Subject: Micro servo for our small steering units

Hello,

We build steering units for a large maker of 1:35 model cars, and also sell them for indoor aircraft. We need our own digital micro servo in the 1.7 g class, 300,000 a year. Our contract is reopened every year, so the servo must go together on an ordinary bench line, with no selected or shimmed parts.

It drops into our existing frame. The cut-out is 13.7 × 6.4 mm, with a notch 3.2 mm wide and 0.7 mm deep at one end for the lead. Two 1.4 mm screws hold it, 17 mm apart. There is 12 mm free below the frame's top face and 9 mm above it, not counting the horn, and 22 mm of length over the fixings. Horns have the standard sub-micro spline, 2.9 mm with 24 teeth, and a centre screw. People push them on by thumb, with up to 5 N.

Power is one lithium cell, 3.6 to 4.2 V. The plug must fit our three-way header of 1.25 mm pitch. Pulses of 900 to 2,100 microseconds should give 120 degrees of travel, held to within 1 degree.

At 4.2 V we need 7.4 mN m at stall, 2.5 mN m held continuously, and 60 degrees in 0.05 s without load. With its short lead and plug it should weigh 1.7 g. If someone turns the horn too far by hand, it should meet a firm end before anything inside is damaged. Use is indoors and dry.

Our works does turning, die casting, stamping, gear hobbing, general and micro moulding, sintering, die cutting and circuit assembly. We have regular suppliers for motors, sensors, bearings, springs, fasteners and cable sets.

Please send us a worked design.

Regards,
Purchasing and Engineering, Steering Units

The designer's answer:

## What the numbers ask for

60 degrees in 0.05 s is 1,200 degrees a second, or 200 rpm. Stall torque is 7.4 mN m, and a third of it must last. The frame limits the case to 6.4 mm across, so width governs the gears. I take a case of 13.5 × 6.2 × 16 mm, which leaves 0.1 mm a side in the cut-out.

There are three load cases: stall through the gears, a 5 N push on the spline, and a horn turned by hand to its end.

## A motor that starts quickly

I choose a bought coreless motor, 4 mm across and 7 mm long: 50,000 rpm free and 0.083 mN m at stall. Its copper winding weighs 0.075 g at a mean radius of 1.41 mm, so its inertia is 1.5 × 10⁻¹⁰ kg m². A solid iron rotor of the same outside size would weigh 0.30 g and have 2.5 times that inertia.

It is wound with few turns of thick wire. Wound for 42,000 rpm, it would take 0.044 + 0.009 = 0.053 s over 60 degrees from rest. At full voltage, though, a blocked horn would overload the last gears' teeth. The controller therefore gives the motor at most 3.5 V until the horn turns the way it is driven, which holds a blocked motor to 0.083 × 3.5 / 4.2 = 0.07 mN m.

Speed allows a reduction of at most 50,000 / 200 = 250. Torque needs at least 7.4 / 0.07 = 106, before losses. I settle on 183.6:1.

## Fitting everything into 11.4 mm

With 1.05 mm end walls, the room is 11.4 mm long.

| Choice | Taken | Rejected, and why |
|---|---|---|
| Motor | Upright, beside the potentiometer: 4 + 4 = 8 mm | Flat and in line with it: 7 + 1.6 of shaft + 4 = 12.6 mm, plus a right-angle mesh |
| Reduction | Four stages, with all wheels on two axes | Three stages of 5.7:1: at the same centres the pinions have a 0.84 mm pitch circle, only 0.16 mm outside a 0.52 mm bore before the tooth gaps are cut |
| Position sensor | On the output's own axis | Beside it: another gear, whose play enters the reading |
| Case | Three pieces | Two pieces: a fixed gear deck would close off either the gears or the wiring |

The drive climbs back and forth between a steel pin and the potentiometer's shaft, so that shaft also carries the second gear.

## Gears inside a 6.2 mm case

All centres are 2.82 mm. Three stages have 10:37 teeth of module 0.12, and the last has 8:29 of module 0.15. The wheels are 4.6 mm across and run in rooms of 2.4 mm radius, which leaves 0.7 mm walls. Larger wheels would thin those walls.

At stall the last mesh carries 7.4 / 2.21 = 3.35 N. With all of it on the tip of one output tooth, the root stress is 6 × 3.35 × 0.26 / (1.35 × 0.258²) = 58 MPa. Acetal yields at about 65 MPa, so the 1.35 mm face is needed.

The 0.5 mm pin is held at both ends. Held only in the deck, it would lean 0.07 mm under the last gear's 3.6 N. With its upper seat it bends under 2.4 N mm, or about 195 MPa, which is easy for hardened bearing steel.

The play is small: 0.02 mm on running bores and 0.012 mm of backlash. Gears and their seats therefore have to be micro moulded.

## Pushing on the horn, and turning it too far

The output gear's bore ends where the potentiometer's shaft ends. A push goes down the shaft, through its collar and the housing, into a 1 mm floor in the middle body. It closes no gap between the wheels, so no shim is needed. Even if only the shaft's end touches, about 0.16 mm² inside its chamfer, 5 N is 31 MPa on the acetal.

A nib on the output gear runs in a track in the cover's roof. The stops are 180 degrees apart, 20 degrees inside each end of the potentiometer's 220 degree track. A flat on the shaft fixes the nib to the wiper.

## Pieces and how they are made

| Piece | Material | Process | What it asks of the shape |
|---|---|---|---|
| Top cover, middle body, bottom cover | ABS | Injection moulding, with gear seats to micro-moulding accuracy | Draft on the outer walls, no undercuts |
| Motor pinion | Acetal | Micro moulding | A hub to gate into |
| Three compound gears | Acetal | Micro moulding | Teeth and straight bore pin in one mould half; gate in a well |
| Output gear | Acetal | Micro moulding | Wheel, nib, journal and spline in one half |
| Control board | FR4 | Etched, placed, reflowed | 11.2 × 3.9 × 0.4 mm, corners cut off |
| Labels | PET | Die cut | Flat, round corners |
| Gear pin | Bearing steel | Bought | 0.5 × 6.5 mm needle roller |
| Case screws | Plated steel | Bought | 0.8 × 14 mm, thread forming |
| Motor, potentiometer, lead with plug | Various | Bought | Crush ribs grip the first two |

At 300,000 a year, moulding suits the case and the gears.

## Wires in the space that is left

The board lies under the motor and potentiometer. Two motor wires loop through a pocket beside the can, and three potentiometer wires coil in a well under the housing. The lead runs down a 26 degree ramp and out under a hood that squeezes it by 0.05 mm, so a tug doesn't go straight to its pads. The hood hangs from the middle body into an open slot in the bottom cover, so the lead is laid in and not threaded.

## Putting it together

1. Press the pinion onto the motor. Press the motor into the middle body from below, and the potentiometer from above.
2. Press in the pin, grease it and the shaft, and drop on the first, second and third gears.
3. Press on the output gear, grease teeth and journal, and close the top cover.
4. Solder the five inner wires to the tested board beside the case, then tuck it in.
5. Lay in the lead, close the bottom cover, drive both screws and stick on the labels.

The screws come out, but the labels cross both seams and the board is wired in. I treat the servo as a replacement unit.

## Check against the brief

The model that follows still lacks the lighter case, the larger stops, the stronger last mesh and the yielding controller asked for below; all hold up its release.

| Target | Verdict |
|---|---|
| Cut-out and notch | Met at nominal size, with only 0.05 mm a side over the labels: 13.5 × 6.3 mm; the hood stands out 0.6 mm and is 2.8 mm wide. The scatter of case and frame has to be worked out against that gap |
| Fixings | Met: 1.5 mm holes, 17 mm apart |
| 12 mm below, 9 mm above, 22 mm long | Met: 10.75, 8.0 and 20 mm |
| Spline and centre screw | Met: 2.9 mm, 24 teeth, with a pilot hole |
| 5 N push | Met by calculation for a push along the axis: 31 MPa, against acetal's yield of about 65; a push on the horn's arm also bends the shaft and is to be tested |
| 3.6 to 4.2 V, three-way header | Header met in pitch only, 1.25 mm: the plug has the PicoBlade pattern, and your header's type and pin order are still to be confirmed. The motor is rated at 4.2 V; running at 3.6 V is to be tested |
| 120 degrees of travel | Met in range: stops 180 degrees apart; the controller's program has to set 120 degrees to the pulses |
| Held within 1 degree | To be tested: one count is 0.21 degrees and the last mesh's backlash 0.31; bearing play adds to it |
| Stall 7.4 mN m | To be tested: 0.07 × 183.6 = 12.9 mN m at the capped 3.5 V, so the train must be 58% efficient; the last gears' teeth then see about 60 MPa, within a tenth of yield. Above 64% they would pass it, so the cap has to be set from the train's measured efficiency |
| 2.5 mN m held | To be tested for heat: about 0.048 A, and 0.048² × 25 ohm = 0.06 W |
| 60 degrees in 0.05 s | To be tested for gear drag: 1,630 degrees a second free gives 0.037 s, starting adds about 0.009 s, and 3.5 V for about the first 0.004 s costs 0.004 × 0.7 / 4.2 = 0.001 s. That makes 0.047 s and leaves 0.003 s for drag, or 8% of the speed |
| 1.7 g | Missed: about 1.83 g estimated, of which 0.08 g is the short lead, the inner wires and the board's components. Coring must take 0.13 / 1.05 = 0.12 cm³ of ABS out of the case's 0.78 cm³; where the seats can spare it has to be worked out, and what they can't spare must come off the bought parts |
| Firm end when turned by hand | Missed with the power on: the motor resists with at least 12.9 mN m, and 58 × 12.9 / 7.4 = 101 MPa is past the last teeth's yield. The controller must let go when a horn at rest is forced off its place, before the motor's current builds up; how soon, without losing stall torque, is to be worked out and tested. Missed with the power off too: the stops come 20 degrees before the track's ends, but a fast turn also drives the motor backwards through the teeth, which is to be tested. The nib meets only 0.46 × 0.35 = 0.16 mm² of ABS, which at about 40 MPa gives way under 0.16 × 40 × 1.72 = 11 mN m, or 5 N on a 2.2 mm arm, so the stops need a larger face |
| No selected or shimmed parts | Met in layout: each gear stack has 0.1 mm of end float; moulding scatter is to be tested, and soldering the five inner wires has to be tried on an ordinary bench line |
| Indoor, dry use | Met; there are no seals |

Weak spots that stay open:

- There is no clutch, so a horn forced against the motor can strip the last mesh, until the controller lets go in time; a fast turn, or one against a motor already at full current, may strip it even then. A stronger last mesh or a clutch has to be worked out.
- The controller has to limit how long a blocked motor draws full current.
- A horn stopped in the middle of a move feels the motor's full torque until the controller sees it stand. With a train 58% efficient that is 58 × 0.083 / 0.07 = 69 MPa in the last teeth, just past yield, and the rotor's blow comes on top; those teeth need a stronger material or a wider face, and then a test.
- Teeth and seats depend on micro moulding accuracy.
- The upper screw's head stands 0.55 mm above the case's top, so a horn arm must pass over it.

design.py (build123d, millimetres) builds the pieces and their assembly, and ends with product, the parts list, where each made piece names the folder of its shop programs. Its other words: bodies: what moves as one, the first standing still; joins: how the copies of a body hold; joints: a tree, each at 0 in the pose drawn; flexible: thin and springy; stops: copies that meet at the end of a range; couples: gears, screws, belts and cables; cables: drawn only; order: each copy with the way it comes from, and how far; show: about six seconds of the product at work; stands: false if it is held, hung or bolted down; mounted: what a wall, door or bench holds; part_of: the larger machine; yearly: how many are made in a year; spec: the ratings, loads, sizes and flows of such a product; drives: what moves each axis; tools: tool points with their payload; tolerances: datums, sizes and fits that matter, by piece.

FILE: design.py
"""1.7 g digital micro servo: coreless motor, four spur stages, potentiometer and control board in a three-piece case."""

import math

from build123d import *


# Case. Heights count from its underside, and its three pieces share that origin.
LENGTH, WIDTH, HEIGHT = 13.5, 6.2, 16
CORNER_R = 1.1
FOOT_R = 0.25
LOWER_SEAM, UPPER_SEAM = 4.3, 10.4
EDGE_BREAK, LEAD_IN = 0.06, 0.15
DRAFT = 0.6
WALL = 1.05
FLOOR, DECK, ROOF = 0.95, 10.8, 14.95
ROOM_CHAMFER, ROOM_R = 1, 0.3
SPIGOT_PLAY = 0.02  # a side

# Top cover
EAR_SPAN, EAR_SIDE_SPAN, EAR_WIDTH, EAR_EDGE_R, EAR_ROOT_R = 20, 17.8, 5.9, 0.12, 0.25
EAR_THICK = 1
EAR_HOLE_D, EAR_HOLE_SPAN = 1.5, 17
EAR_MARK_D, EAR_MARK_GRID, EAR_MARK_DEEP = 1.1, (15, 4), 0.04  # ejector marks under the ears
CROWN_WIDTH, CROWN_R = 5.7, 0.5
LEDGE_HIGH, LEDGE_LOW, LEDGE_R = 15.75, 14.5, 5
CABLE_END_CHAMFER, MOTOR_END_CHAMFER = (0.85, 0.6), (0.75, 1.4)  # along, down
GROOVE_X, GROOVE_WIDE, GROOVE_DEEP = -0.2, 0.55, 0.2
BOSS_AT, BOSS_D, BOSS_HIGH = (2.55, -0.6), 1.7, 0.15
DIMPLE_AT, DIMPLE_D, DIMPLE_DEEP, SCAR_D = (0.95, 1), 1.35, 0.12, 0.65
SCREW_POST_D = 1.7

# Hood over the lead. It hangs from the middle body and fills a slot in the bottom cover, so that the lead is laid in and not threaded.
HOOD_WIDE, HOOD_PROUD, HOOD_LOW, HOOD_HIGH = 2.8, 0.6, 0.6, 4.05
HOOD_X = -LENGTH / 2 - HOOD_PROUD
HOOD_LIP, HOOD_SLOT_WIDE, HOOD_SLOT_DEEP = 0.35, 1.8, 0.25
HOOD_BACK, HOOD_PLAY = -5.8, 0.03
CHANNEL_WIDE, LEAD_PINCH = 2, 0.05  # hood and ramp squeeze the lead by this much, which takes a pull off its pads
RAMP_X, RAMP_ANGLE, RAMP_END = -4.75, 26, 0.25  # the lead's way down through the floor, and the floor's last thickness

# Bottom cover
FOOT_MARK_AT, FOOT_MARK_DEEP = (-3.6, 0), 0.04
HEAD_SINK, HEAD_SINK_D = 0.2, 1.8  # the lower screw's head lies this far in
SHELF = 0.4  # carries the board

# Screws and dowels, on the two diagonals
CORNER_X, CORNER_Y = 5.9, 2.25
UPPER_SCREW_AT, LOWER_SCREW_AT = (-CORNER_X, CORNER_Y), (CORNER_X, -CORNER_Y)
DOWELS_AT = [(CORNER_X, CORNER_Y), (-CORNER_X, -CORNER_Y)]
DOWEL_D, DOWEL_LONG, DOWEL_PLAY = 0.8, 0.8, 0.1
HEAD_D, HEAD_HIGH, RECESS_SPAN, RECESS_WIDE, RECESS_DEEP = 1.65, 0.55, 1.2, 0.26, 0.42
SCREW_D, SCREW_PITCH, SCREW_LONG, THREAD_LONG = 0.8, 0.2, 14, 4.5  # each screw clamps all three pieces
CLEARANCE_D, PILOT_D, PILOT_SPARE = 0.85, 0.64, 0.6

# Gear train from the motor on: a module, then teeth, shift and tip diameter of the pinion and of the wheel
# The teeth are deep: a contact ratio of 1.47 in the fast stages and 1.27 in the last, which stays over 1 until the axes part by 0.06 and 0.045.
FAST_STAGE, LAST_STAGE = (0.12, (10, 0.6, 1.56), (37, -0.6, 4.58)), (0.15, (8, 0.5, 1.62), (29, -0.18, 4.6))
STAGES = [FAST_STAGE, FAST_STAGE, FAST_STAGE, LAST_STAGE]
CENTRES = 2.82  # of every stage
PRESSURE_ANGLE, BACKLASH, ROOT_CLEARANCE = 20, 0.012, 0.015
ROOT_FILLET = 0.3  # in modules
FACES = [0.55, 0.55, 0.75, 1.35]
WEB_D, WEB_THICK = 2.9, 0.7  # outside its web a light wheel is thinner, and clears the gate scar of the wheel above
WHEEL_GAP, END_PLAY, STACK_PLAY, COLLAR_D, COLLAR_HIGH = 0.15, 0.05, 0.1, 1.1, 0.1
BORE_CHAMFER = 0.04
STEPS = [wheel[0] / pinion[0] for _, pinion, wheel in STAGES]  # 3.7 x 3.7 x 3.7 x 3.625 = 183.6
THICKNESSES = [WEB_THICK, WEB_THICK, FACES[2]]
LEVELS = [DECK + COLLAR_HIGH + sum(THICKNESSES[:k]) + k * WHEEL_GAP for k in range(4)]  # undersides of the wheels
GEAR_ROOM_R = 2.4  # larger wheels would leave the wall beside them too thin to fill

# Axes
OUTPUT_AT = (-3.4, 0)
PIN_AT = (OUTPUT_AT[0] + CENTRES, 0)
MOTOR_BEARING = -7  # degrees from +x, seen from the pin: the motor stands under the boss
MOTOR_AT = (PIN_AT[0] + CENTRES * math.cos(math.radians(MOTOR_BEARING)), CENTRES * math.sin(math.radians(MOTOR_BEARING)))
PIN_D, PIN_LONG, PIN_TOP = 0.5, 6.5, 15.5  # shut in between the deck and the top cover
PIN_GRIP, PIN_PLAY = 0.005, 0.01  # a light press in the deck, since ABS crazes beyond 1 % of strain, and a push fit in the cover
RUNNING_PLAY, GRIP = 0.02, 0.01  # on the diameter: of a gear that runs on its shaft, and of one that is keyed and pressed on
BORE_STRAY, SEAT_ZONE, RUNOUT = 0.005, 0.02, 0.015  # what a micro moulder holds: a bore each way, a seat's position, a gear's bore to its teeth
SEAT_PLAY, RIB_GRIP, RIB_D = 0.06, 0.08, 0.4  # motor and potentiometer are centred and gripped by crush ribs
GATES = [(0.85, 0.4), (0.85, 0.4), (1.1, 0.5)]  # the compound gears' gates, radius and diameter: each scar runs between the pinion and the web below
GATE_RIM, GATE_SINK, GATE_GROOVE = 0.1, 0.12, (4.5, 2.3, 0.3)  # each lies in a well, and the first has a way in the deck

# Output gear. The spline is the sub-micro servo horn's standard: 2.9 mm, 24 teeth.
SPLINE_D, SPLINE_ROOT_D, SPLINE_TEETH, SPLINE_TOP = 2.9, 2.7, 24, 17.7
TIP_D, TIP_TOP = 1.7, 18.4
HORN_PILOT_D, HORN_PILOT_DEEP = 0.64, 2.3  # for the horn's screw
JOURNAL_D, JOURNAL_PLAY = 2.95, 0.03
TRAVEL = 180  # from stop to stop; pulses of 900 to 2100 microseconds use 120 of it
NIB_R, NIB_ANGLE, NIB_TOP = 1.95, 30, 15.3  # the stop nib runs in a track in the roof, under the bearing

# Motor and pinion
MOTOR_D, MOTOR_LONG, MOTOR_FRONT, MOTOR_SEAT_LONG = 4, 7, 10, 3.5
MOTOR_SHAFT_D, MOTOR_SHAFT_FLAT, MOTOR_SHAFT_OUT, MOTOR_FLAT_LONG = 0.6, 0.5, 1.6, 0.9
MOTOR_RIBS = (60, 180, 300)  # degrees from +x
CAN_WALL, CAN_FRONT, TUBE_D, MAGNET_D, MAGNET_END = 0.35, 0.3, 1.1, 2.3, 5  # the can's wall is the magnet's return path
WINDING_BORE, WINDING_D, WINDING_END, ROTOR_DISC, COMMUTATOR_D = 2.5, 3.14, 5.6, 0.4, 0.9
CAP_HIGH, CAP_FLOOR, TERMINAL_D, TERMINAL_HIGH = 1.2, 0.5, 0.3, 0.1
TERMINAL_R, TERMINAL_ANGLES = 1.35, (-72, -48)  # beside the bridge chip
HUB_D, HUB_HIGH, HUB_PLAY = 2.2, 0.7, 0.9  # the teeth fill from this hub, which stops on the end of the shaft's flat
PINION_Z = DECK - HUB_HIGH
POCKET_X, POCKET_TOP = 3.7, 9.5  # the middle body is cored out beyond the motor, where the motor's wires loop

# Potentiometer. It goes in from above onto a floor, which takes a push on the spline by way of the shaft's collar and the housing
POT_D, POT_FLAT, POT_HIGH, POT_TOP = 4, 3.75, 2.4, 10.4
POT_RIBS = (45, 135, 225, 315)  # degrees from +x
POT_FLOOR, POT_WINDOW_D, WELL_D = 1, 2.8, 4.2  # the lugs pass through the floor; their wires coil in the well under it
POT_ROOM_D, POT_BUSH, POT_PLATE, POT_ROTOR_D, POT_ROTOR = 3, 0.9, 0.4, 2.6, 0.4
POT_COLLAR_D, POT_COLLAR = 1.5, 0.25
POT_JOURNAL_D, POT_SHAFT_D, POT_SHAFT_TOP = 0.9, 0.6, 15.4  # steel, since it carries two wheels and brass this thin would bend at stall
POT_SHAFT_FLAT, POT_FLAT_LONG = 0.45, 1.2  # the flat begins well inside the output gear, past the greatest bending
WIPER_WIDE, WIPER_THICK, WIPER_R, WIPER_LAND = 0.5, 0.06, 1.15, 0.3
WIPER_PRELOAD = 0.1  # the free leaf reaches so far past the track's face, which is more than the shaft's end play
LUG_WIDE, LUG_THICK, LUG_LONG, LUG_R, LUG_ANGLES = 0.45, 0.15, 0.9, 1, (120, 180, 240)  # the outer lugs are the track's ends, the middle one is the wiper

# Board
BOARD_LONG, BOARD_WIDE, BOARD_THICK, BOARD_CHAMFER, BOARD_Z = 11.2, 3.9, 0.4, 0.95, 1.65
BOARD_TOP = BOARD_Z + BOARD_THICK
POST_D, POSTS_AT = 1.15, [(-0.5, 1.8), (-0.5, -1.8)]  # keep it down on its shelf
BULK_AT, DIP_WIDE, DIP_LONG, DIP_DEEP = (0.3, 0.45), 1.1, 1.6, 0.15  # the floor dips under the supply capacitor
WIRE_HOLE_D, PAD_PITCH = 0.3, 0.8
WIRE_PADS = [(-4.5, k * PAD_PITCH) for k in (1, 0, -1)]  # ground, supply and signal of the lead underneath; ground, supply and wiper of the potentiometer on top
MOTOR_HOLES = [(4.8, -0.45), (4.8, 0.45)]

# Labels, without their print
LABEL_WIDE, LABEL_HIGH, LABEL_R, LABEL_THICK, LABEL_Z = 10.3, 12.3, 1.1, 0.05, 7.7

# Lead and plug. The plug mates with a three-way header of 1.25 mm pitch (PicoBlade pattern).
LEAD_D, THIN_WIRE_D = 0.6, 0.2
COIL_TOP, COIL_FOOT = 6.2, 3.4  # slack of the potentiometer's wires
COILS = [(1.25, 360), (1.15, 390), (1.5, 300)]  # radius and degrees, lug by lug: the wiper's wire passes inside the supply's
MOTOR_LOOPS = [(4.3, 6), (4.95, 7.5)]  # slack of the motor's wires: the x at which each rises, and how high
PLUG_WIDE, PLUG_LONG, PLUG_HIGH, PLUG_PITCH = 4.25, 3.95, 3.2, 1.25
FLANGE_WIDE, FLANGE_LONG, WINDOW_WIDE, WINDOW_HIGH = 5.5, 1, 0.35, 0.9
CONTACT_WIDE, CONTACT_HIGH, CONTACT_LONG, CONTACT_SET = 0.8, 1.5, 3.4, 0.4
LEAD_WAY, LEAD_TWIST = [(-12, -1.8, 184), (-21, -0.9, 173)], 50
PLUG_AT, PLUG_HEADING = (-30, 7), 110

LIFT = HEAD_HIGH - HEAD_SINK
UP, DOWN = (Align.CENTER, Align.CENTER, Align.MIN), (Align.CENTER, Align.CENTER, Align.MAX)


def polar(radius, degrees):
    return radius * math.cos(math.radians(degrees)), radius * math.sin(math.radians(degrees))


def level(z):
    return Plane.XY.offset(z)


def ramp(x, over=0):
    """A point (x, z) on the lead's ramp, or so far over it, measured square to it."""
    slope = math.radians(RAMP_ANGLE)
    return x, FLOOR + (x - RAMP_X) * math.tan(slope) + over / math.cos(slope)


def involute_teeth(module, gear, mate):
    """A spur gear's outline with a tooth on +x."""
    teeth, shift, tip_d = gear
    pressure = math.radians(PRESSURE_ANGLE)
    base_r, tip_r, root_r = module * teeth / 2 * math.cos(pressure), tip_d / 2, CENTRES - mate[2] / 2 - ROOT_CLEARANCE

    def half_tooth(radius):
        roll = math.acos(base_r / radius)
        at_pitch = (math.pi / 2 + 2 * shift * math.tan(pressure) - BACKLASH / 2 / module) / teeth
        return math.degrees(at_pitch + math.tan(pressure) - pressure - math.tan(roll) + roll)

    foot, step = half_tooth(base_r), 360 / teeth
    with BuildLine() as pitch:  # a tooth and the gap after it
        for side in (-1, 1):
            ThreePointArc(*[polar(r, side * half_tooth(r)) for r in (base_r, (base_r + tip_r) / 2, tip_r)])
        Line(polar(tip_r, -half_tooth(tip_r)), polar(tip_r, half_tooth(tip_r)))
        FilletPolyline(polar(base_r, foot), polar(root_r, foot), polar(root_r, step - foot), polar(base_r, step - foot), radius=ROOT_FILLET * module)
    with BuildSketch() as outline:
        make_face([edge.rotate(Axis.Z, k * step) for k in range(teeth) for edge in pitch.edges()])
    return outline.sketch


def pinion_outline(stage):
    module, pinion, wheel = STAGES[stage]
    return involute_teeth(module, pinion, wheel)


def wheel_outline(stage):
    module, pinion, wheel = STAGES[stage]
    return involute_teeth(module, wheel, pinion)


def pinion_turn(stage, toward_wheel, wheel_turn):
    """How a pinion must stand to mesh with its wheel, which lies in the given direction."""
    _, (pinion, _, _), (wheel, _, _) = STAGES[stage]
    return toward_wheel - (180 - wheel * (toward_wheel + 180 - wheel_turn)) / pinion


def sector(radius, angle):
    """A slice of a disc, about -x."""
    with BuildSketch() as outline:
        with BuildLine():
            arc = CenterArc((0, 0), radius, 180 - angle / 2, angle)
            Polyline(arc @ 1, (0, 0), arc @ 0)
        make_face()
    return outline.sketch


def octagon(inset):
    """The room inside the walls, its corners cut off for screws and dowels."""
    with BuildSketch() as outline:
        Rectangle(LENGTH - 2 * WALL - 2 * inset, WIDTH - 2 * WALL - 2 * inset)
        chamfer(outline.vertices(), ROOM_CHAMFER - inset * (2 - math.sqrt(2)))
        fillet(outline.vertices(), ROOM_R)
    return outline.sketch


def flatted(d, across):
    """A round with one flat, on +x."""
    with BuildSketch() as outline:
        Circle(d / 2)
        with Locations((across - d / 2, 0)):
            Rectangle(d, d, align=(Align.MIN, Align.CENTER), mode=Mode.SUBTRACT)
    return outline.sketch


def crush_ribs(d, angles):
    """Round ribs that stand into a seat and grip a body of diameter d."""
    with BuildSketch() as ribs:
        with Locations(*[polar((d - RIB_GRIP + RIB_D) / 2, angle) for angle in angles]):
            Circle(RIB_D / 2)
    return ribs.sketch


def top_cover_room():
    """All that is hollow under the top cover's roof."""
    outline, track = octagon(0), sector(NIB_R + STACK_PLAY, TRAVEL + NIB_ANGLE)
    with BuildPart() as room:
        extrude(level(UPPER_SEAM) * outline, amount=ROOF - UPPER_SEAM, taper=DRAFT)
        split(bisect_by=Plane.YZ.offset(OUTPUT_AT[0]))
        for axis, top in ((OUTPUT_AT, ROOF), (PIN_AT, LEVELS[3] + END_PLAY)):  # the walls are thinner beside the wheels
            with BuildSketch(level(UPPER_SEAM)):
                with Locations(axis):
                    Circle(GEAR_ROOM_R)
            extrude(amount=top - UPPER_SEAM, taper=DRAFT)
        extrude(Pos(*OUTPUT_AT, ROOF) * track, amount=NIB_TOP + STACK_PLAY - ROOF, dir=(0, 0, 1))  # its ends are the stops
        with Locations((*OUTPUT_AT, ROOF)):  # the output gear's bearing
            Cylinder((JOURNAL_D + JOURNAL_PLAY) / 2, HEIGHT - ROOF - EDGE_BREAK, align=UP)
            Cone(JOURNAL_D / 2 + 2 * EDGE_BREAK, JOURNAL_D / 2, 2 * EDGE_BREAK, align=UP)
        with Locations((*PIN_AT, ROOF)):  # the gear pin's upper seat
            Cylinder((PIN_D + PIN_PLAY) / 2, PIN_TOP + END_PLAY - ROOF, align=UP)
            Cone(PIN_D / 2 + EDGE_BREAK, PIN_D / 2, EDGE_BREAK, align=UP)
        with Locations((*LOWER_SCREW_AT, UPPER_SEAM)):
            Cylinder(PILOT_D / 2, HEAD_SINK + SCREW_LONG + PILOT_SPARE - UPPER_SEAM, align=UP)
        with Locations((*UPPER_SCREW_AT, UPPER_SEAM)):
            Cylinder(CLEARANCE_D / 2, HEIGHT - UPPER_SEAM, align=UP)
        with Locations(level(UPPER_SEAM)), GridLocations(*EAR_MARK_GRID, 2, 2):
            Cylinder(EAR_MARK_D / 2, EAR_MARK_DEEP, align=UP)
    return room.part


def ears():
    side = EAR_SIDE_SPAN / 2
    with BuildPart() as plate:
        with BuildSketch(level(UPPER_SEAM)):
            with BuildLine():
                for way in (-1, 1):
                    ThreePointArc((way * side, -EAR_WIDTH / 2), (way * EAR_SPAN / 2, 0), (way * side, EAR_WIDTH / 2))
                    Line((-side, way * EAR_WIDTH / 2), (side, way * EAR_WIDTH / 2))
            make_face()
            with GridLocations(EAR_HOLE_SPAN, 0, 2, 1):
                Circle(EAR_HOLE_D / 2, mode=Mode.SUBTRACT)
        extrude(amount=EAR_THICK)
        fillet(plate.edges().group_by(Axis.Z)[-1], EAR_EDGE_R)
    return plate.part


def ear_roots():
    """The blends from the ears up into the end walls."""
    top = UPPER_SEAM + EAR_THICK
    with BuildPart() as roots:
        with Locations(level(top)):
            Box(LENGTH + 4 * EAR_ROOT_R, WIDTH + 4 * EAR_ROOT_R, EAR_EDGE_R, align=DOWN)
        with BuildSketch(level(top)):
            RectangleRounded(LENGTH - EDGE_BREAK, WIDTH - EDGE_BREAK, CORNER_R - EDGE_BREAK / 2)
        extrude(amount=2 * EAR_ROOT_R)
        fillet(roots.faces().filter_by(Plane.XY).sort_by(Axis.Z)[1].inner_wires()[0].edges(), EAR_ROOT_R)
        Box(EAR_SPAN, EAR_WIDTH - 2 * EAR_EDGE_R, HEIGHT, align=UP, mode=Mode.INTERSECT)
    return roots.part


def make_top_cover():
    room, ear_plate, roots, end = top_cover_room(), ears(), ear_roots(), LENGTH / 2
    with BuildPart() as cover:
        with BuildSketch(level(UPPER_SEAM)):
            RectangleRounded(LENGTH, WIDTH, CORNER_R)
        block = extrude(amount=HEIGHT - UPPER_SEAM, taper=DRAFT)
        with Locations((*UPPER_SCREW_AT, HEIGHT)):  # the screw's post is flush with the corner
            post = Cylinder(SCREW_POST_D / 2, HEIGHT - LEDGE_LOW, align=DOWN, mode=Mode.PRIVATE) & block
        with BuildSketch(Plane.XZ) as flank:  # chamfers at both ends, blended into the crown
            Polygon((end, UPPER_SEAM), (end, HEIGHT - MOTOR_END_CHAMFER[1]), (end - MOTOR_END_CHAMFER[0], HEIGHT),
                    (CABLE_END_CHAMFER[0] - end, HEIGHT), (-end, HEIGHT - CABLE_END_CHAMFER[1]), (-end, UPPER_SEAM), align=None)
            fillet(flank.vertices().group_by(Axis.Y)[-1], CROWN_R)
        extrude(amount=WIDTH, both=True, mode=Mode.INTERSECT)
        for way in (-1, 1):  # ledges along both faces
            with BuildSketch(Plane.XZ.offset(way * CROWN_WIDTH / 2)) as ledge:
                Polygon((-end, LEDGE_LOW), (GROOVE_X, LEDGE_HIGH), (end, LEDGE_HIGH), (end, HEIGHT), (-end, HEIGHT), align=None)
                fillet(ledge.vertices().group_by(Axis.X)[1], LEDGE_R)
            extrude(amount=way, mode=Mode.SUBTRACT)
        add(post)
        with Locations((GROOVE_X, 0, HEIGHT)):
            Box(GROOVE_WIDE, WIDTH, GROOVE_DEEP, align=DOWN, mode=Mode.SUBTRACT)
        with Locations((*BOSS_AT, HEIGHT)):
            Cylinder(BOSS_D / 2, BOSS_HIGH, align=UP)
        fillet(cover.edges().group_by(Axis.Z)[-1], BOSS_HIGH / 2)
        with Locations((*DIMPLE_AT, HEIGHT)):
            CounterBoreHole(SCAR_D / 2, DIMPLE_D / 2, DIMPLE_DEEP, 2 * DIMPLE_DEEP)
        add(ear_plate)
        add(roots)
        add(room, mode=Mode.SUBTRACT)
        with Locations((*OUTPUT_AT, HEIGHT)):
            Cone((JOURNAL_D + JOURNAL_PLAY) / 2, (JOURNAL_D + JOURNAL_PLAY) / 2 + EDGE_BREAK, EDGE_BREAK, align=DOWN, mode=Mode.SUBTRACT)
    return cover.part


def middle_body_room():
    """All that is hollow from the middle body's underside."""
    outline, ribs, sleeve_r = octagon(0), crush_ribs(MOTOR_D, MOTOR_RIBS), (MOTOR_D + SEAT_PLAY) / 2
    with BuildPart() as room:
        extrude(level(LOWER_SEAM) * outline, amount=POCKET_TOP - LOWER_SEAM, taper=DRAFT)
        split(bisect_by=Plane.YZ.offset(POCKET_X))
        with Locations((*MOTOR_AT, LOWER_SEAM)):  # the motor's sleeve, and the pinion's way through the deck
            Cylinder(sleeve_r, MOTOR_FRONT - LOWER_SEAM, align=UP)
            Cone(sleeve_r + END_PLAY, sleeve_r, MOTOR_FRONT - MOTOR_SEAT_LONG - LOWER_SEAM, align=UP)
            Cylinder((HUB_D + HUB_PLAY) / 2, DECK - LOWER_SEAM, align=UP)
        with BuildSketch(level(MOTOR_FRONT)):  # the deck is open toward the near wall, where a bridge wouldn't fill
            with Locations(MOTOR_AT):
                Circle(sleeve_r)
                Rectangle(HUB_D + HUB_PLAY, MOTOR_D, align=(Align.CENTER, Align.MAX), mode=Mode.INTERSECT)
        extrude(amount=DECK - MOTOR_FRONT)
        extrude(Pos(*MOTOR_AT, MOTOR_FRONT) * ribs, amount=-MOTOR_SEAT_LONG, mode=Mode.SUBTRACT)
        with BuildSketch(level(LOWER_SEAM)):  # the well under the potentiometer, and the window in its floor
            with Locations(OUTPUT_AT):
                Circle(WELL_D / 2)
        extrude(amount=POT_TOP - POT_HIGH - POT_FLOOR - LOWER_SEAM, taper=2 * DRAFT)
        with Locations((*OUTPUT_AT, POT_TOP - POT_HIGH)):
            Cylinder(POT_WINDOW_D / 2, POT_FLOOR, align=DOWN)
        with Locations(level(LOWER_SEAM)), Locations(UPPER_SCREW_AT, LOWER_SCREW_AT):
            Cylinder(CLEARANCE_D / 2, UPPER_SEAM - LOWER_SEAM, align=UP)
    return room.part


def pot_seat():
    """The potentiometer's pocket in the deck, whose flat lets it in one way only."""
    outline, ribs = flatted(POT_D + SEAT_PLAY, POT_FLAT + SEAT_PLAY), crush_ribs(POT_D, POT_RIBS)
    floor = Pos(*OUTPUT_AT, POT_TOP - POT_HIGH)
    with BuildPart() as pocket:
        extrude(floor * outline, amount=DECK - POT_TOP + POT_HIGH)
        extrude(floor * ribs, amount=POT_HIGH - LEAD_IN, mode=Mode.SUBTRACT)
    return pocket.part


def hood():
    """A plate outside the wall, and behind it a tongue whose foot presses the lead onto the bottom cover's ramp."""
    parting, pinch = LOWER_SEAM + EDGE_BREAK, LEAD_D - LEAD_PINCH
    with BuildPart() as plate:
        with BuildSketch(level(parting)):
            with Locations((HOOD_X, 0)):
                RectangleRounded(HOOD_PROUD - HOOD_PLAY, HOOD_WIDE, 0.1, align=(Align.MIN, Align.CENTER))
            with Locations((HOOD_X + HOOD_LIP, 0)):
                Rectangle(HOOD_BACK - HOOD_X - HOOD_LIP, CHANNEL_WIDE - 2 * HOOD_PLAY, align=(Align.MIN, Align.CENTER))
        extrude(amount=HOOD_LOW - parting, taper=DRAFT)
        with Locations((-LENGTH / 2, 0, HOOD_HIGH)):
            Box(2 * HOOD_PROUD, WIDTH, 1, align=(Align.MAX, Align.CENTER, Align.MIN), mode=Mode.SUBTRACT)
            Box(HOOD_PROUD - HOOD_LIP, HOOD_SLOT_WIDE, HOOD_SLOT_DEEP, align=(Align.MAX, Align.CENTER, Align.MAX), mode=Mode.SUBTRACT)
        with BuildSketch(Plane.XZ):
            Polygon((HOOD_X, 0), (HOOD_BACK, 0), ramp(HOOD_BACK, pinch), ramp(HOOD_X, pinch), align=None)
        extrude(amount=HOOD_WIDE, both=True, mode=Mode.SUBTRACT)
    return plate.part


def make_middle_body():
    room, pocket, tongue, outline = middle_body_room(), pot_seat(), hood(), octagon(SPIGOT_PLAY)
    with BuildPart() as body:
        with BuildSketch(level(LOWER_SEAM)):
            RectangleRounded(LENGTH, WIDTH, CORNER_R)
        extrude(amount=UPPER_SEAM - LOWER_SEAM, taper=DRAFT)
        chamfer(body.edges().group_by(Axis.Z)[0], EDGE_BREAK)
        with BuildSketch(level(UPPER_SEAM)):  # the gear deck is the top cover's spigot
            add(outline)
            split(bisect_by=Plane.YZ.offset(OUTPUT_AT[0]))
            with Locations(OUTPUT_AT, PIN_AT):
                Circle(GEAR_ROOM_R - SPIGOT_PLAY)
        extrude(amount=DECK - UPPER_SEAM)
        chamfer(body.edges().group_by(Axis.Z)[-1], LEAD_IN)
        with Locations((*PIN_AT, DECK - GATE_GROOVE[2])):  # the first wheel runs on this collar
            Box(*GATE_GROOVE, align=UP, mode=Mode.SUBTRACT)
            Cylinder(COLLAR_D / 2, GATE_GROOVE[2] + COLLAR_HIGH, align=UP)
        with Locations((*PIN_AT, LEVELS[0])):  # the pin is pressed down to the floor of this seat
            CounterSinkHole((PIN_D - PIN_GRIP) / 2, PIN_D / 2 + BORE_CHAMFER, LEVELS[0] - PIN_TOP + PIN_LONG, 60)
        with Locations(level(LOWER_SEAM)), Locations(*DOWELS_AT):
            Cylinder(DOWEL_D / 2, DOWEL_LONG, align=DOWN)
        chamfer(body.edges().group_by(Axis.Z)[0], LEAD_IN)
        with Locations(level(LOWER_SEAM)), Locations(*POSTS_AT):
            Cylinder(POST_D / 2, LOWER_SEAM - BOARD_TOP - END_PLAY, align=DOWN)
        chamfer(body.edges().group_by(Axis.Z)[0], LEAD_IN)
        add(tongue)
        add(room, mode=Mode.SUBTRACT)
        add(pocket, mode=Mode.SUBTRACT)
    return body.part


def bottom_cover_room():
    """All that is hollow from the bottom cover's rim."""
    outline, under_board = octagon(0), octagon(SHELF)
    ramp_foot = RAMP_X - (FLOOR - RAMP_END) / math.tan(math.radians(RAMP_ANGLE))
    with BuildPart() as room:
        with BuildSketch(level(LOWER_SEAM)):  # the slot for lead and hood, open from the rim to the ramp
            with Locations((RAMP_X, 0)):
                Rectangle(RAMP_X - HOOD_X, CHANNEL_WIDE, align=(Align.MAX, Align.CENTER))
        extrude(amount=-LOWER_SEAM, taper=DRAFT)
        with BuildSketch(Plane.XZ):
            Polygon((ramp_foot, 0), (RAMP_X, 0), ramp(RAMP_X), ramp(ramp_foot), align=None)
        extrude(amount=CHANNEL_WIDE, both=True, mode=Mode.SUBTRACT)
        extrude(level(LOWER_SEAM) * outline, amount=BOARD_Z - LOWER_SEAM, taper=DRAFT)
        extrude(level(BOARD_Z) * under_board, amount=FLOOR - BOARD_Z)
        with Locations((*BULK_AT, FLOOR)):
            Box(DIP_WIDE, DIP_LONG, DIP_DEEP, align=DOWN)
        with Locations(level(LOWER_SEAM)):
            with Locations(MOTOR_AT):  # the floor of this niche lies under the can's rim, so the motor can't sink onto the board
                Cylinder(MOTOR_D / 2 + 0.1, LOWER_SEAM - MOTOR_FRONT + MOTOR_LONG + END_PLAY, align=DOWN)
            with Locations(*POSTS_AT):
                Cylinder((POST_D + DOWEL_PLAY) / 2, LOWER_SEAM - BOARD_TOP + STACK_PLAY, align=DOWN)
            with Locations(*DOWELS_AT):
                Cylinder((DOWEL_D + DOWEL_PLAY) / 2, DOWEL_LONG + 0.2, align=DOWN)
            with Locations(UPPER_SCREW_AT):
                Cylinder(PILOT_D / 2, LOWER_SEAM - HEIGHT + SCREW_LONG + PILOT_SPARE, align=DOWN)
            with Locations(LOWER_SCREW_AT):
                Cylinder(CLEARANCE_D / 2, LOWER_SEAM - HEAD_SINK, align=DOWN)
    return room.part


def make_bottom_cover():
    room = bottom_cover_room()
    with BuildPart() as cover:
        with BuildSketch(level(LOWER_SEAM)):
            RectangleRounded(LENGTH, WIDTH, CORNER_R)
        extrude(amount=-LOWER_SEAM, taper=DRAFT)
        fillet(cover.edges().group_by(Axis.Z)[0], FOOT_R)
        with Locations(FOOT_MARK_AT):
            Cylinder(DIMPLE_D / 2, FOOT_MARK_DEEP, align=UP, mode=Mode.SUBTRACT)
        with Locations(LOWER_SCREW_AT):
            Cylinder(HEAD_SINK_D / 2, HEAD_SINK, align=UP, mode=Mode.SUBTRACT)
        add(room, mode=Mode.SUBTRACT)
    return cover.part


def bore_mouth(bore):
    """The lead-in of a gear's bore, in its underside."""
    with BuildPart() as mouth:
        Cone(bore / 2 + BORE_CHAMFER, bore / 2, BORE_CHAMFER, align=UP)
    return mouth.part


def gate_well(stage):
    radius, d = GATES[stage]
    with BuildPart() as well:
        with Locations((-radius, 0)):
            Cylinder(d / 2 + GATE_RIM, GATE_SINK, align=UP)
    return well.part


def keyed_bore(d, across, round_long, deep):
    """A bore that grips a shaft with a flat; the flat's end stops on the step."""
    key, mouth = flatted(d - GRIP, across - GRIP), bore_mouth(d - GRIP)
    with BuildPart() as bore:
        extrude(key, amount=deep)
        Cylinder((d - GRIP) / 2, round_long, align=UP)
        add(mouth)
    return bore.part


def compound_gear(stage, top, shaft_d):
    """The wheel of a stage, with the next stage's pinion on it."""
    wheel, pinion, mouth, well = wheel_outline(stage), pinion_outline(stage + 1), bore_mouth(shaft_d + RUNNING_PLAY), gate_well(stage)
    with BuildPart() as gear:
        extrude(wheel, amount=FACES[stage], dir=(0, 0, 1))
        Cylinder(WEB_D / 2, WEB_THICK, align=UP)
        extrude(pinion, amount=top - LEVELS[stage], dir=(0, 0, 1))
        Hole((shaft_d + RUNNING_PLAY) / 2)
        add([mouth, well], mode=Mode.SUBTRACT)
    return gear.part


def make_first_gear():
    return compound_gear(0, LEVELS[2], PIN_D)


def make_second_gear():
    return compound_gear(1, LEVELS[3] - STACK_PLAY, POT_SHAFT_D)


def make_third_gear():
    return compound_gear(2, ROOF - STACK_PLAY, PIN_D)


def output_bore():
    """It ends where the potentiometer's shaft does, so the gear can't be pushed further down."""
    deep = POT_SHAFT_TOP - LEVELS[3]
    return keyed_bore(POT_SHAFT_D, POT_SHAFT_FLAT, deep - POT_FLAT_LONG, deep)


def make_output_gear():
    wheel, nib, bore = wheel_outline(3), sector(NIB_R, NIB_ANGLE), output_bore()
    foot, step = LEVELS[3], 360 / SPLINE_TEETH
    with BuildPart() as gear:
        with BuildSketch(level(HEIGHT - foot)):  # spline, with round crests and roots
            with BuildLine():
                Spline(*[polar((SPLINE_ROOT_D if k % 2 else SPLINE_D) / 2, k * step / 2) for k in range(2 * SPLINE_TEETH)], periodic=True)
            make_face()
        extrude(amount=SPLINE_TOP - HEIGHT)
        with Locations(level(SPLINE_TOP - foot)):
            Cylinder(TIP_D / 2, TIP_TOP - SPLINE_TOP, align=UP)
        fillet(gear.edges().group_by(Axis.Z)[-1], 0.2)
        Cylinder(JOURNAL_D / 2, HEIGHT - foot, align=UP)
        extrude(wheel, amount=FACES[3], dir=(0, 0, 1))
        extrude(nib, amount=NIB_TOP - foot, dir=(0, 0, 1))
        add(bore, mode=Mode.SUBTRACT)
        with Locations(level(TIP_TOP - foot)):
            Hole(HORN_PILOT_D / 2, HORN_PILOT_DEEP)
    return gear.part


def pinion_bore():
    high = MOTOR_FRONT + MOTOR_SHAFT_OUT - PINION_Z
    return keyed_bore(MOTOR_SHAFT_D, MOTOR_SHAFT_FLAT, high - MOTOR_FLAT_LONG, high)


def make_motor_pinion():
    teeth, bore = pinion_outline(0), pinion_bore()
    with BuildPart() as pinion:
        Cylinder(HUB_D / 2, HUB_HIGH, align=UP)
        extrude(teeth, amount=MOTOR_FRONT + MOTOR_SHAFT_OUT - PINION_Z, dir=(0, 0, 1))
        add(bore, mode=Mode.SUBTRACT)
    return pinion.part


def make_gear_pin():
    with BuildPart() as pin:
        Cylinder(PIN_D / 2, PIN_LONG, align=UP)
        chamfer(pin.edges().filter_by(GeomType.CIRCLE), EDGE_BREAK)
    return pin.part


# The coreless motor is bought whole. Its origin is the can's front face
def make_motor_can():
    with BuildPart() as can:
        Cylinder(MOTOR_D / 2, MOTOR_LONG, align=DOWN)
        fillet(can.edges().group_by(Axis.Z)[-1], 0.2)
        with Locations(level(-CAN_FRONT)):
            Cylinder(MOTOR_D / 2 - CAN_WALL, MOTOR_LONG, align=DOWN, mode=Mode.SUBTRACT)
        Cylinder(TUBE_D / 2, MAGNET_END, align=DOWN)  # carries the magnet and both sleeve bearings
        Hole((MOTOR_SHAFT_D + RUNNING_PLAY) / 2)
    return can.part


def make_motor_magnet():
    with BuildPart() as magnet:
        with Locations(level(-CAN_FRONT)):
            Cylinder(MAGNET_D / 2, MAGNET_END - CAN_FRONT, align=DOWN)
        Hole(TUBE_D / 2)
    return magnet.part


def make_motor_winding():
    with BuildPart() as winding:
        with Locations(level(-2 * CAN_FRONT)):
            Cylinder(WINDING_D / 2, WINDING_END - 2 * CAN_FRONT, align=DOWN)
        Hole(WINDING_BORE / 2)
    return winding.part


def make_motor_shaft():
    key = flatted(MOTOR_SHAFT_D, MOTOR_SHAFT_FLAT)
    with BuildPart() as shaft:
        extrude(key, amount=MOTOR_SHAFT_OUT)
        chamfer(shaft.edges().group_by(Axis.Z)[-1], EDGE_BREAK)
        with Locations(level(MOTOR_SHAFT_OUT - MOTOR_FLAT_LONG)):
            Cylinder(MOTOR_SHAFT_D / 2, MOTOR_SHAFT_OUT - MOTOR_FLAT_LONG + WINDING_END, align=DOWN)
        with Locations(level(-WINDING_END)):
            Cylinder(WINDING_BORE / 2, ROTOR_DISC, align=UP)
            Cylinder(COMMUTATOR_D / 2, MOTOR_LONG - CAP_FLOOR - END_PLAY - WINDING_END, align=DOWN)
    return shaft.part


def make_motor_end_cap():
    with BuildPart() as cap:
        with Locations(level(-MOTOR_LONG)):
            Cylinder(MOTOR_D / 2 - CAN_WALL, CAP_HIGH, align=UP)
        with Locations(level(CAP_HIGH - MOTOR_LONG)):  # room for commutator and brushes
            Hole(MAGNET_D / 2, CAP_HIGH - CAP_FLOOR)
        with Locations(*[(*polar(TERMINAL_R, angle), -MOTOR_LONG) for angle in TERMINAL_ANGLES]):
            Cylinder(TERMINAL_D / 2, TERMINAL_HIGH, align=DOWN)
    return cap.part


# The potentiometer is bought whole. Its origin is the housing's top face
def make_potentiometer_housing():
    outline = flatted(POT_D, POT_FLAT)
    with BuildPart() as housing:
        extrude(outline, amount=-POT_HIGH)
        chamfer(housing.edges().group_by(Axis.Z)[0], 2 * EDGE_BREAK)
        with Locations(level(-POT_BUSH)):
            Cylinder(POT_ROOM_D / 2, POT_HIGH, align=DOWN, mode=Mode.SUBTRACT)
        Hole((POT_JOURNAL_D + RUNNING_PLAY) / 2)  # the output's lower bearing
    return housing.part


def make_potentiometer_track():
    with BuildPart() as plate:
        with Locations(level(-POT_HIGH)):
            Cylinder(POT_ROOM_D / 2, POT_PLATE, align=UP)
    return plate.part


def make_potentiometer_lug():
    with BuildPart() as lug:
        Box(LUG_THICK, LUG_WIDE, LUG_LONG, align=DOWN)
        fillet(lug.edges().filter_by(Axis.X).group_by(Axis.Z)[0], 0.15)
    return lug.part


def make_potentiometer_shaft():
    key, rotor_top = flatted(POT_SHAFT_D, POT_SHAFT_FLAT), -POT_BUSH - END_PLAY
    with BuildPart() as shaft:
        extrude(key, amount=POT_SHAFT_TOP - POT_TOP)
        chamfer(shaft.edges().group_by(Axis.Z)[-1], BORE_CHAMFER)
        Cylinder(POT_SHAFT_D / 2, POT_SHAFT_TOP - POT_FLAT_LONG - POT_TOP, align=UP)
        Cylinder(POT_COLLAR_D / 2, POT_COLLAR, align=UP)  # bears on the housing; the shaft ends clear of the track
        with Locations(level(rotor_top)):
            Cylinder(POT_JOURNAL_D / 2, LEVELS[1] - POT_TOP - rotor_top, align=UP)  # the second gear runs on its shoulder
            Cylinder(POT_ROTOR_D / 2, POT_ROTOR, align=DOWN)
    return shaft.part


def make_potentiometer_wiper():
    """Its foot lies toward the shaft's flat, so mid travel is the middle of the track."""
    root, foot = -POT_BUSH - END_PLAY - POT_ROTOR - WIPER_THICK, POT_PLATE - POT_HIGH - WIPER_PRELOAD
    with BuildPart() as wiper:
        with BuildSketch(Plane.XZ):  # a leaf from the rotor, across the axis and down to the track
            path = [(-WIPER_R, root), (WIPER_LAND - WIPER_R, root), (WIPER_R - WIPER_LAND, foot), (WIPER_R, foot)]
            Polygon(*path, *[(x, z + WIPER_THICK) for x, z in path[::-1]], align=None)
        extrude(amount=WIPER_WIDE / 2, both=True)
    return wiper.part


def board_outline():
    x, y, cut = BOARD_LONG / 2, BOARD_WIDE / 2, BOARD_CHAMFER
    return [(x, y - cut), (x - cut, y), (cut - x, y), (-x, y - cut), (-x, cut - y), (cut - x, -y), (x - cut, -y), (x, cut - y)]


def make_control_board():
    with BuildPart() as board:
        with BuildSketch():
            Polygon(*board_outline(), align=None)
            with Locations(*MOTOR_HOLES):
                Circle(WIRE_HOLE_D / 2, mode=Mode.SUBTRACT)
        extrude(amount=BOARD_THICK)
    return board.part


def make_case_screw():
    with BuildPart() as screw:
        Cylinder(HEAD_D / 2, HEAD_HIGH, align=UP)
        fillet(screw.edges().group_by(Axis.Z)[-1], 0.22)
        for plane in (Plane.XZ, Plane.YZ):  # cross recess
            with BuildSketch(plane):
                with Locations((0, HEAD_HIGH)):
                    Trapezoid(RECESS_SPAN, RECESS_DEEP, 45, rotation=180, align=(Align.CENTER, Align.MIN))
            extrude(amount=RECESS_WIDE / 2, both=True, mode=Mode.SUBTRACT)
        Cylinder(SCREW_D / 2, SCREW_LONG, align=DOWN)
        chamfer(screw.edges().group_by(Axis.Z)[0], LEAD_IN)
    return screw.part


def make_label():
    with BuildPart() as label:
        with BuildSketch():
            RectangleRounded(LABEL_WIDE, LABEL_HIGH, LABEL_R)
        extrude(amount=LABEL_THICK)
    return label.part


def make_plug_housing():
    """The wires enter at x = 0, the header's blades at the far end."""
    forward = (Align.MIN, Align.CENTER, Align.CENTER)
    with BuildPart() as plug:
        Box(PLUG_LONG, PLUG_WIDE, PLUG_HIGH, align=forward)
        chamfer(plug.edges().group_by(Axis.X)[-1], 0.2)
        with Locations((0, 0, PLUG_HIGH / 4)):  # grip flange, which also keys it
            Box(FLANGE_LONG, FLANGE_WIDE, PLUG_HIGH / 2, align=forward)
        with GridLocations(0, PLUG_PITCH, 1, 3):
            Box(CONTACT_LONG, CONTACT_WIDE, CONTACT_HIGH, align=forward, mode=Mode.SUBTRACT)
            Box(PLUG_LONG, WINDOW_WIDE, WINDOW_HIGH, align=forward, mode=Mode.SUBTRACT)
    return plug.part


def make_plug_contact():
    with BuildPart() as contact:
        with Locations((CONTACT_LONG, 0, 0)):
            Box(CONTACT_LONG - CONTACT_SET, CONTACT_WIDE, CONTACT_HIGH, align=(Align.MAX, Align.CENTER, Align.CENTER))
            Box(CONTACT_LONG / 2, 0.2, CONTACT_HIGH, align=(Align.MAX, Align.CENTER, Align.CENTER), mode=Mode.SUBTRACT)  # takes the blade
    return contact.part


def point(at, z):
    """A place in the product, from a place in the case."""
    return [at[0], at[1], z + LIFT]


def around(axis, radius, degrees):
    return [centre + way for centre, way in zip(axis, polar(radius, degrees))]


def seat(at, z, turn=0):
    return Location(point(at, z), (0, 0, turn))

# Each gear is turned to mesh with the one that it drives; the output stands at mid travel.
THIRD_TURN = pinion_turn(3, 180, 0)
SECOND_TURN = pinion_turn(2, 0, THIRD_TURN)
FIRST_TURN = pinion_turn(1, 180, SECOND_TURN)
PINION_TURN = pinion_turn(0, 180 + MOTOR_BEARING, FIRST_TURN)
MOTOR_SEAT, POT_SEAT = seat(MOTOR_AT, MOTOR_FRONT), seat(OUTPUT_AT, POT_TOP)
PLUG_SEAT = Location((*PLUG_AT, PLUG_HIGH / 2), (0, 0, PLUG_HEADING))

if __name__ == "__main__":
    screw, label, lug, contact = make_case_screw(), make_label(), make_potentiometer_lug(), make_plug_contact()
    assembly = Compound(children=[
        seat((0, 0), 0) * make_middle_body(),  # Middle body-1
        seat((0, 0), 0) * make_top_cover(),  # Top cover-1
        seat((0, 0), 0) * make_bottom_cover(),  # Bottom cover-1
        MOTOR_SEAT * make_motor_can(),  # Motor can-1
        MOTOR_SEAT * make_motor_magnet(),  # Motor magnet-1
        MOTOR_SEAT * make_motor_end_cap(),  # Motor end cap-1
        seat(MOTOR_AT, MOTOR_FRONT, PINION_TURN) * make_motor_shaft(),  # Motor shaft-1
        MOTOR_SEAT * make_motor_winding(),  # Motor winding-1
        seat(MOTOR_AT, PINION_Z, PINION_TURN) * make_motor_pinion(),  # Motor pinion-1
        seat(PIN_AT, PIN_TOP - PIN_LONG) * make_gear_pin(),  # Gear pin-1
        seat(PIN_AT, LEVELS[0], FIRST_TURN) * make_first_gear(),  # First gear-1
        seat(OUTPUT_AT, LEVELS[1], SECOND_TURN) * make_second_gear(),  # Second gear-1
        seat(PIN_AT, LEVELS[2], THIRD_TURN) * make_third_gear(),  # Third gear-1
        seat(OUTPUT_AT, LEVELS[3]) * make_output_gear(),  # Output gear-1
        POT_SEAT * make_potentiometer_housing(),  # Potentiometer housing-1
        POT_SEAT * make_potentiometer_track(),  # Potentiometer track-1
        POT_SEAT * make_potentiometer_shaft(),  # Potentiometer shaft-1
        POT_SEAT * make_potentiometer_wiper(),  # Potentiometer wiper-1
        *[seat(around(OUTPUT_AT, LUG_R, angle), POT_TOP - POT_HIGH, angle) * lug for angle in LUG_ANGLES],  # Potentiometer lug
        seat((0, 0), BOARD_Z) * make_control_board(),  # Control board-1
        seat(UPPER_SCREW_AT, HEIGHT, 15) * screw,  # Case screw-1
        Location(point(LOWER_SCREW_AT, HEAD_SINK), (180, 0, 0)) * screw,  # Case screw-2
        *[Location(point((0, way * WIDTH / 2), LABEL_Z), (-90 * way, 0, 0)) * label for way in (-1, 1)],  # Label
        PLUG_SEAT * make_plug_housing(),  # Plug housing-1
        *[PLUG_SEAT * Pos(0, k * PLUG_PITCH, 0) * contact for k in (-1, 0, 1)],  # Plug contact
    ])

MOTOR = "coreless DC motor 4 x 7, magnet N35, shaft 0.6 with a flat, 4.2 V, 25 ohm, 50000 rpm, stall 0.083 mN m at 0.17 A"
POT = "servo potentiometer 4 mm, 5k linear, 220 deg, stepped steel D shaft with thrust collar"
PLUG = "three-way plug, pitch 1.25, crimped to a 32 AWG ribbon lead"
STALL = 0.0074  # N m at the output
Z, BELOW = [0, 0, 1], [0, 0, -1]
LUGS = [f"Potentiometer lug-{n}" for n in (1, 2, 3)]
CONTACTS = [f"Plug contact-{n}" for n in (1, 2, 3)]


def lead_wire(k, colour):
    """One wire of the ribbon: from its pad, down the ramp, out under the hood, and tilted along the floor to the plug."""
    out, (x, z) = [-1, 0, 0], ramp(HOOD_BACK - LEAD_D / 2, (LEAD_D - LEAD_PINCH) / 2)
    across, rise = polar(k * LEAD_D, LEAD_TWIST)
    high = LEAD_D / 2 + polar(LEAD_D, LEAD_TWIST)[1] + rise
    run, fall = polar(-1, RAMP_ANGLE)
    return {"d": LEAD_D, "finish": f"{colour} plastic", "through": [
        ["case", point(WIRE_PADS[1 - k], BOARD_Z - LEAD_D / 2), out],
        ["case", point((x, k * LEAD_D), z), [run, 0, fall]],
        ["case", point((HOOD_X, k * LEAD_D), HOOD_LOW - LEAD_D / 2 - END_PLAY), out],
        *[["case", [x, y + across, high], [*polar(1, heading), 0]] for x, y, heading in LEAD_WAY],
        ["case", list((PLUG_SEAT * Pos(CONTACT_SET, -k * PLUG_PITCH, 0)).position), [*polar(1, PLUG_HEADING), 0]]]}


def motor_wire(k, colour):
    """From the end cap, out from under the can, up and over in the pocket beside it, and down into its hole."""
    start, hole, (rise_x, top) = around(MOTOR_AT, TERMINAL_R, TERMINAL_ANGLES[k]), MOTOR_HOLES[k], MOTOR_LOOPS[k]
    rise, cap = (rise_x, start[1]), MOTOR_FRONT - MOTOR_LONG - TERMINAL_HIGH
    over = [b - a for a, b in zip(rise, hole)]
    return {"d": THIN_WIRE_D, "finish": f"{colour} plastic", "through": [
        ["case", point(start, cap), BELOW],
        ["case", point(((start[0] + rise_x) / 2, start[1]), BOARD_TOP + THIN_WIRE_D), [1, 0, 0]],
        ["case", point(rise, cap), Z],
        ["case", point(rise, top), Z],
        ["case", point([(a + b) / 2 for a, b in zip(rise, hole)], top + math.hypot(*over) / 2), [*over, 0]],
        ["case", point(hole, top), BELOW],
        ["case", point(hole, BOARD_TOP), BELOW]]}


def pot_wire(k, pad, colour):
    """From a lug, once round the well, and down onto its pad."""
    angle, (radius, sweep), fall = LUG_ANGLES[k], COILS[k], (COIL_TOP - COIL_FOOT) / 3
    step = sweep // 4
    return {"d": THIN_WIRE_D, "finish": f"{colour} plastic", "through": [
        ["case", point(around(OUTPUT_AT, LUG_R, angle), POT_TOP - POT_HIGH - LUG_LONG), BELOW],
        *[["case", point(around(OUTPUT_AT, radius, angle + turn), COIL_TOP - n * fall), [*polar(radius * math.radians(step), angle + turn + 90), -fall]]
          for n, turn in enumerate(range(step // 2, sweep, step))],
        ["case", point(WIRE_PADS[pad], BOARD_TOP), BELOW]]}


def close_fit(axis, z, d, position):
    """A bore that sets a mesh's centre distance, or grips a shaft."""
    return {"at": [*axis, z], "d": d, "size": [-BORE_STRAY, BORE_STRAY], "position": position}


product = {
    "name": "1.7 g digital micro servo",
    "yearly": 300000,
    "pieces": {
        "Top cover": {"folder": "top_cover", "material": "ABS", "finish": "black plastic"},
        "Middle body": {"folder": "middle_body", "material": "ABS", "finish": "black plastic"},
        "Bottom cover": {"folder": "bottom_cover", "material": "ABS", "finish": "black plastic"},
        "Motor pinion": {"folder": "motor_pinion", "material": "acetal (POM)", "finish": "white plastic"},
        "First gear": {"folder": "first_gear", "material": "acetal (POM)", "finish": "white plastic"},
        "Second gear": {"folder": "second_gear", "material": "acetal (POM)", "finish": "white plastic"},
        "Third gear": {"folder": "third_gear", "material": "acetal (POM)", "finish": "white plastic"},
        "Output gear": {"folder": "output_gear", "material": "acetal (POM)", "finish": "white plastic"},
        "Control board": {"folder": "control_board", "material": "FR4", "finish": "green"},
        "Label": {"folder": "label", "material": "PET", "finish": "#d4d4d6 plastic", "flexible": True},
        "Gear pin": {"bought": "needle roller 0.5 x 6.5, hardened and ground", "material": "bearing steel 100Cr6", "finish": "steel", "grams": 0.01},
        "Case screw": {"bought": "thread-forming screw for plastics 0.8 x 14, pan head, cross recess", "material": "steel, nickel plated", "finish": "nickel", "grams": 0.06,
                       "threads": [{"male": True, "d": SCREW_D, "pitch": -SCREW_PITCH, "from": [0, 0, THREAD_LONG - SCREW_LONG], "to": [0, 0, -SCREW_LONG]}]},
        "Motor can": {"bought": MOTOR, "material": "steel, nickel plated", "finish": "nickel", "grams": 0.26},
        "Motor magnet": {"bought": MOTOR, "material": "neodymium", "finish": "dark grey", "grams": 0.11},
        "Motor end cap": {"bought": MOTOR, "material": "PA6", "finish": "black plastic", "grams": 0.015},
        "Motor shaft": {"bought": MOTOR, "material": "stainless steel", "finish": "steel", "grams": 0.025},
        "Motor winding": {"bought": MOTOR, "material": "copper", "finish": "copper", "grams": 0.075},
        "Potentiometer housing": {"bought": POT, "material": "PBT-GF30", "finish": "black plastic", "grams": 0.025},
        "Potentiometer track": {"bought": POT, "material": "carbon on phenolic laminate", "finish": "brown plastic", "grams": 0.005},
        "Potentiometer lug": {"bought": POT, "material": "brass, tinned", "finish": "tin", "grams": 0.0005},
        "Potentiometer shaft": {"bought": POT, "material": "stainless steel, hardened", "finish": "steel", "grams": 0.045},
        "Potentiometer wiper": {"bought": POT, "material": "phosphor bronze", "finish": "bronze", "grams": 0.0006},
        "Plug housing": {"bought": PLUG, "material": "PA6", "finish": "white plastic", "grams": 0.04},
        "Plug contact": {"bought": PLUG, "material": "phosphor bronze, tinned", "finish": "tin", "grams": 0.015},
    },
    "bodies": {
        "case": ["Middle body-1", "Gear pin-1"],
        "output": ["Output gear-1", "Potentiometer shaft-1", "Potentiometer wiper-1"],
        "third gear": ["Third gear-1"],
        "second gear": ["Second gear-1"],
        "first gear": ["First gear-1"],
        "rotor": ["Motor shaft-1", "Motor winding-1", "Motor pinion-1"],
    },
    "joins": [
        ["Motor can-1", "Middle body-1", "press"],  # on crush ribs, as is the potentiometer
        ["Potentiometer housing-1", "Middle body-1", "press"],
        ["Gear pin-1", "Middle body-1", "press"],
        ["Motor pinion-1", "Motor shaft-1", "press"],  # keyed by a flat, as is the output gear
        ["Output gear-1", "Potentiometer shaft-1", "press"],
        # Each label sticks to both covers too, across the seams
        ["Label-1", "Middle body-1", "glue"],
        ["Label-2", "Middle body-1", "glue"],
    ],
    "joints": [
        {"name": "output", "type": "hinge", "on": "case", "moves": "output", "at": point(OUTPUT_AT, ROOF), "axis": Z, "range": [-TRAVEL / 2, TRAVEL / 2]},
        {"name": "third gear", "type": "hinge", "on": "case", "moves": "third gear", "at": point(PIN_AT, LEVELS[2]), "axis": Z},
        {"name": "second gear", "type": "hinge", "on": "case", "moves": "second gear", "at": point(OUTPUT_AT, LEVELS[1]), "axis": Z},
        {"name": "first gear", "type": "hinge", "on": "case", "moves": "first gear", "at": point(PIN_AT, LEVELS[0]), "axis": Z},
        {"name": "rotor", "type": "hinge", "on": "case", "moves": "rotor", "at": point(MOTOR_AT, MOTOR_FRONT), "axis": Z},
    ],
    "stops": [{"joint": "output", "at": way * TRAVEL / 2, "between": ["Output gear-1", "Top cover-1"]} for way in (-1, 1)],
    "couples": [
        {"follows": "third gear", "drive": "output", "ratio": -STEPS[3], "between": ["Third gear-1", "Output gear-1"]},
        {"follows": "second gear", "drive": "third gear", "ratio": -STEPS[2], "between": ["Second gear-1", "Third gear-1"]},
        {"follows": "first gear", "drive": "second gear", "ratio": -STEPS[1], "between": ["First gear-1", "Second gear-1"]},
        {"follows": "rotor", "drive": "first gear", "ratio": -STEPS[0], "between": ["Motor pinion-1", "First gear-1"]},
    ],
    "drives": [{"joint": "output", "by": ["Motor can-1", "Motor shaft-1"], "rated": 0.0025, "peak": STALL, "speed": 1200, "brake": False}],
    "tools": [{"on": "Output gear-1", "at": point(OUTPUT_AT, SPLINE_TOP), "payload_kg": 0.05}],
    # Supply: one rail, 3.6 to 4.2 V, 0.15 A at stall and 0.32 A as the motor reverses, from the receiver's cell through the plug; red is plus, brown ground.
    # Signal: the yellow wire, through R1 to the controller U1.
    # Motor: the bridge U2 (1.8 A), by the red and the blue wire; at most 3.5 V until the horn turns the way it is driven, which caps a blocked motor at 0.07 mN m.
    # Potentiometer: its outer lugs lie across the rail, black to ground and red to plus; the middle lug, its wiper, goes to U1's 10-bit converter by the white wire.
    # There is no brake, fan or stop button: the servo stops when its supply is taken away.
    # The inner wires are 10 to 15 long, so the board is soldered beside the case and then tucked in.
    "cables": [
        *[lead_wire(k, colour) for k, colour in ((1, "#7a4434"), (0, "#d02630"), (-1, "#e2c414"))],
        *[motor_wire(k, colour) for k, colour in enumerate(("red", "blue"))],
        *[pot_wire(k, pad, colour) for k, (pad, colour) in enumerate(((0, "black"), (2, "white"), (1, "red")))],
    ],
    # Plastic-safe grease goes on all teeth, the pin, the potentiometer's shaft and collar, and the output's journal.
    "order": [
        {"group": "motor", "steps": [
            {"put": ["Motor can-1", "Motor magnet-1", "Motor end cap-1", "Motor shaft-1", "Motor winding-1"]},
            {"put": ["Motor pinion-1"], "from": Z, "travel": 3}]},
        {"put": ["Middle body-1"]},
        {"put": ["@motor"], "from": BELOW, "travel": 12},
        {"put": ["Potentiometer housing-1", "Potentiometer track-1", "Potentiometer shaft-1", "Potentiometer wiper-1", *LUGS], "from": Z, "travel": 6},
        {"put": ["Gear pin-1"], "from": Z, "travel": 8},
        {"put": ["First gear-1"], "from": Z, "travel": 6},
        {"put": ["Second gear-1"], "from": Z, "travel": 6},
        {"put": ["Third gear-1"], "from": Z, "travel": 5},
        {"put": ["Output gear-1"], "from": Z, "travel": 4},  # its flat ties the nib to the wiper's place
        {"put": ["Top cover-1"], "from": Z, "travel": 10},
        # The board comes programmed and tested, with its lead and plug; the five inner wires are soldered to it here.
        {"put": ["Control board-1"], "from": BELOW, "travel": 4},
        {"put": ["Plug housing-1", *CONTACTS], "from": Z, "travel": 20},
        {"put": ["Bottom cover-1"], "from": BELOW, "travel": 6},  # closes on the lead, which lies under the hood
        {"put": ["Case screw-1"], "from": Z, "travel": 17},
        {"put": ["Case screw-2"], "from": BELOW, "travel": 15},
        {"put": ["Label-1"], "from": [0, -1, 0], "travel": 4},
        {"put": ["Label-2"], "from": [0, 1, 0], "travel": 4},
    ],
    "show": [
        {"move": {"output": 60}, "seconds": 1},
        {"move": {"output": -60}, "seconds": 1.5},
        {"move": {"output": 90}, "seconds": 1.3},
        {"move": {"output": -90}, "seconds": 1.4},
        {"move": {"output": 0}, "seconds": 0.8},
    ],
    # Gears and gear seats are micro mouldings, from spark-eroded cavities with ground pins that are corrected after the first shots.
    "tolerances": {
        "Middle body": {"features": [close_fit(PIN_AT, POT_TOP, PIN_D - PIN_GRIP, SEAT_ZONE),
                                     {"at": [*OUTPUT_AT, POT_TOP - 1], "d": POT_D + SEAT_PLAY, "size": [-SEAT_ZONE, SEAT_ZONE], "position": SEAT_ZONE},
                                     {"at": [*MOTOR_AT, MOTOR_FRONT - 1], "d": MOTOR_D + SEAT_PLAY, "size": [-SEAT_ZONE, SEAT_ZONE], "position": SEAT_ZONE}]},
        "Top cover": {"features": [close_fit(PIN_AT, PIN_TOP - LEAD_IN, PIN_D + PIN_PLAY, SEAT_ZONE), close_fit(OUTPUT_AT, PIN_TOP, JOURNAL_D + JOURNAL_PLAY, SEAT_ZONE)]},
        "Motor pinion": {"features": [close_fit((0, 0), HUB_HIGH / 2, MOTOR_SHAFT_D - GRIP, RUNOUT)]},
        **{gear: {"features": [close_fit((0, 0), WEB_THICK, d + RUNNING_PLAY, RUNOUT)]} for gear, d in (("First gear", PIN_D), ("Second gear", POT_SHAFT_D), ("Third gear", PIN_D))},
        "Output gear": {"features": [close_fit((0, 0), WEB_THICK / 2, POT_SHAFT_D - GRIP, RUNOUT), close_fit((0, 0), PIN_TOP - LEVELS[3], JOURNAL_D, RUNOUT)]},
    },
    "stands": False,
    "mounted": ["Top cover-1"],
    "part_of": "radio-controlled model",
    "spec": {"grams": 1.7, "volts": 4.2, "watts": 1, "loads": [{"joint": "output", "newton_metres": STALL}],
             "work": [{"drive": "rotor", "by": "motor", "out": "output", "travel": TRAVEL, "newtons": 1000 * STALL, "rated": 0.07}]},
}
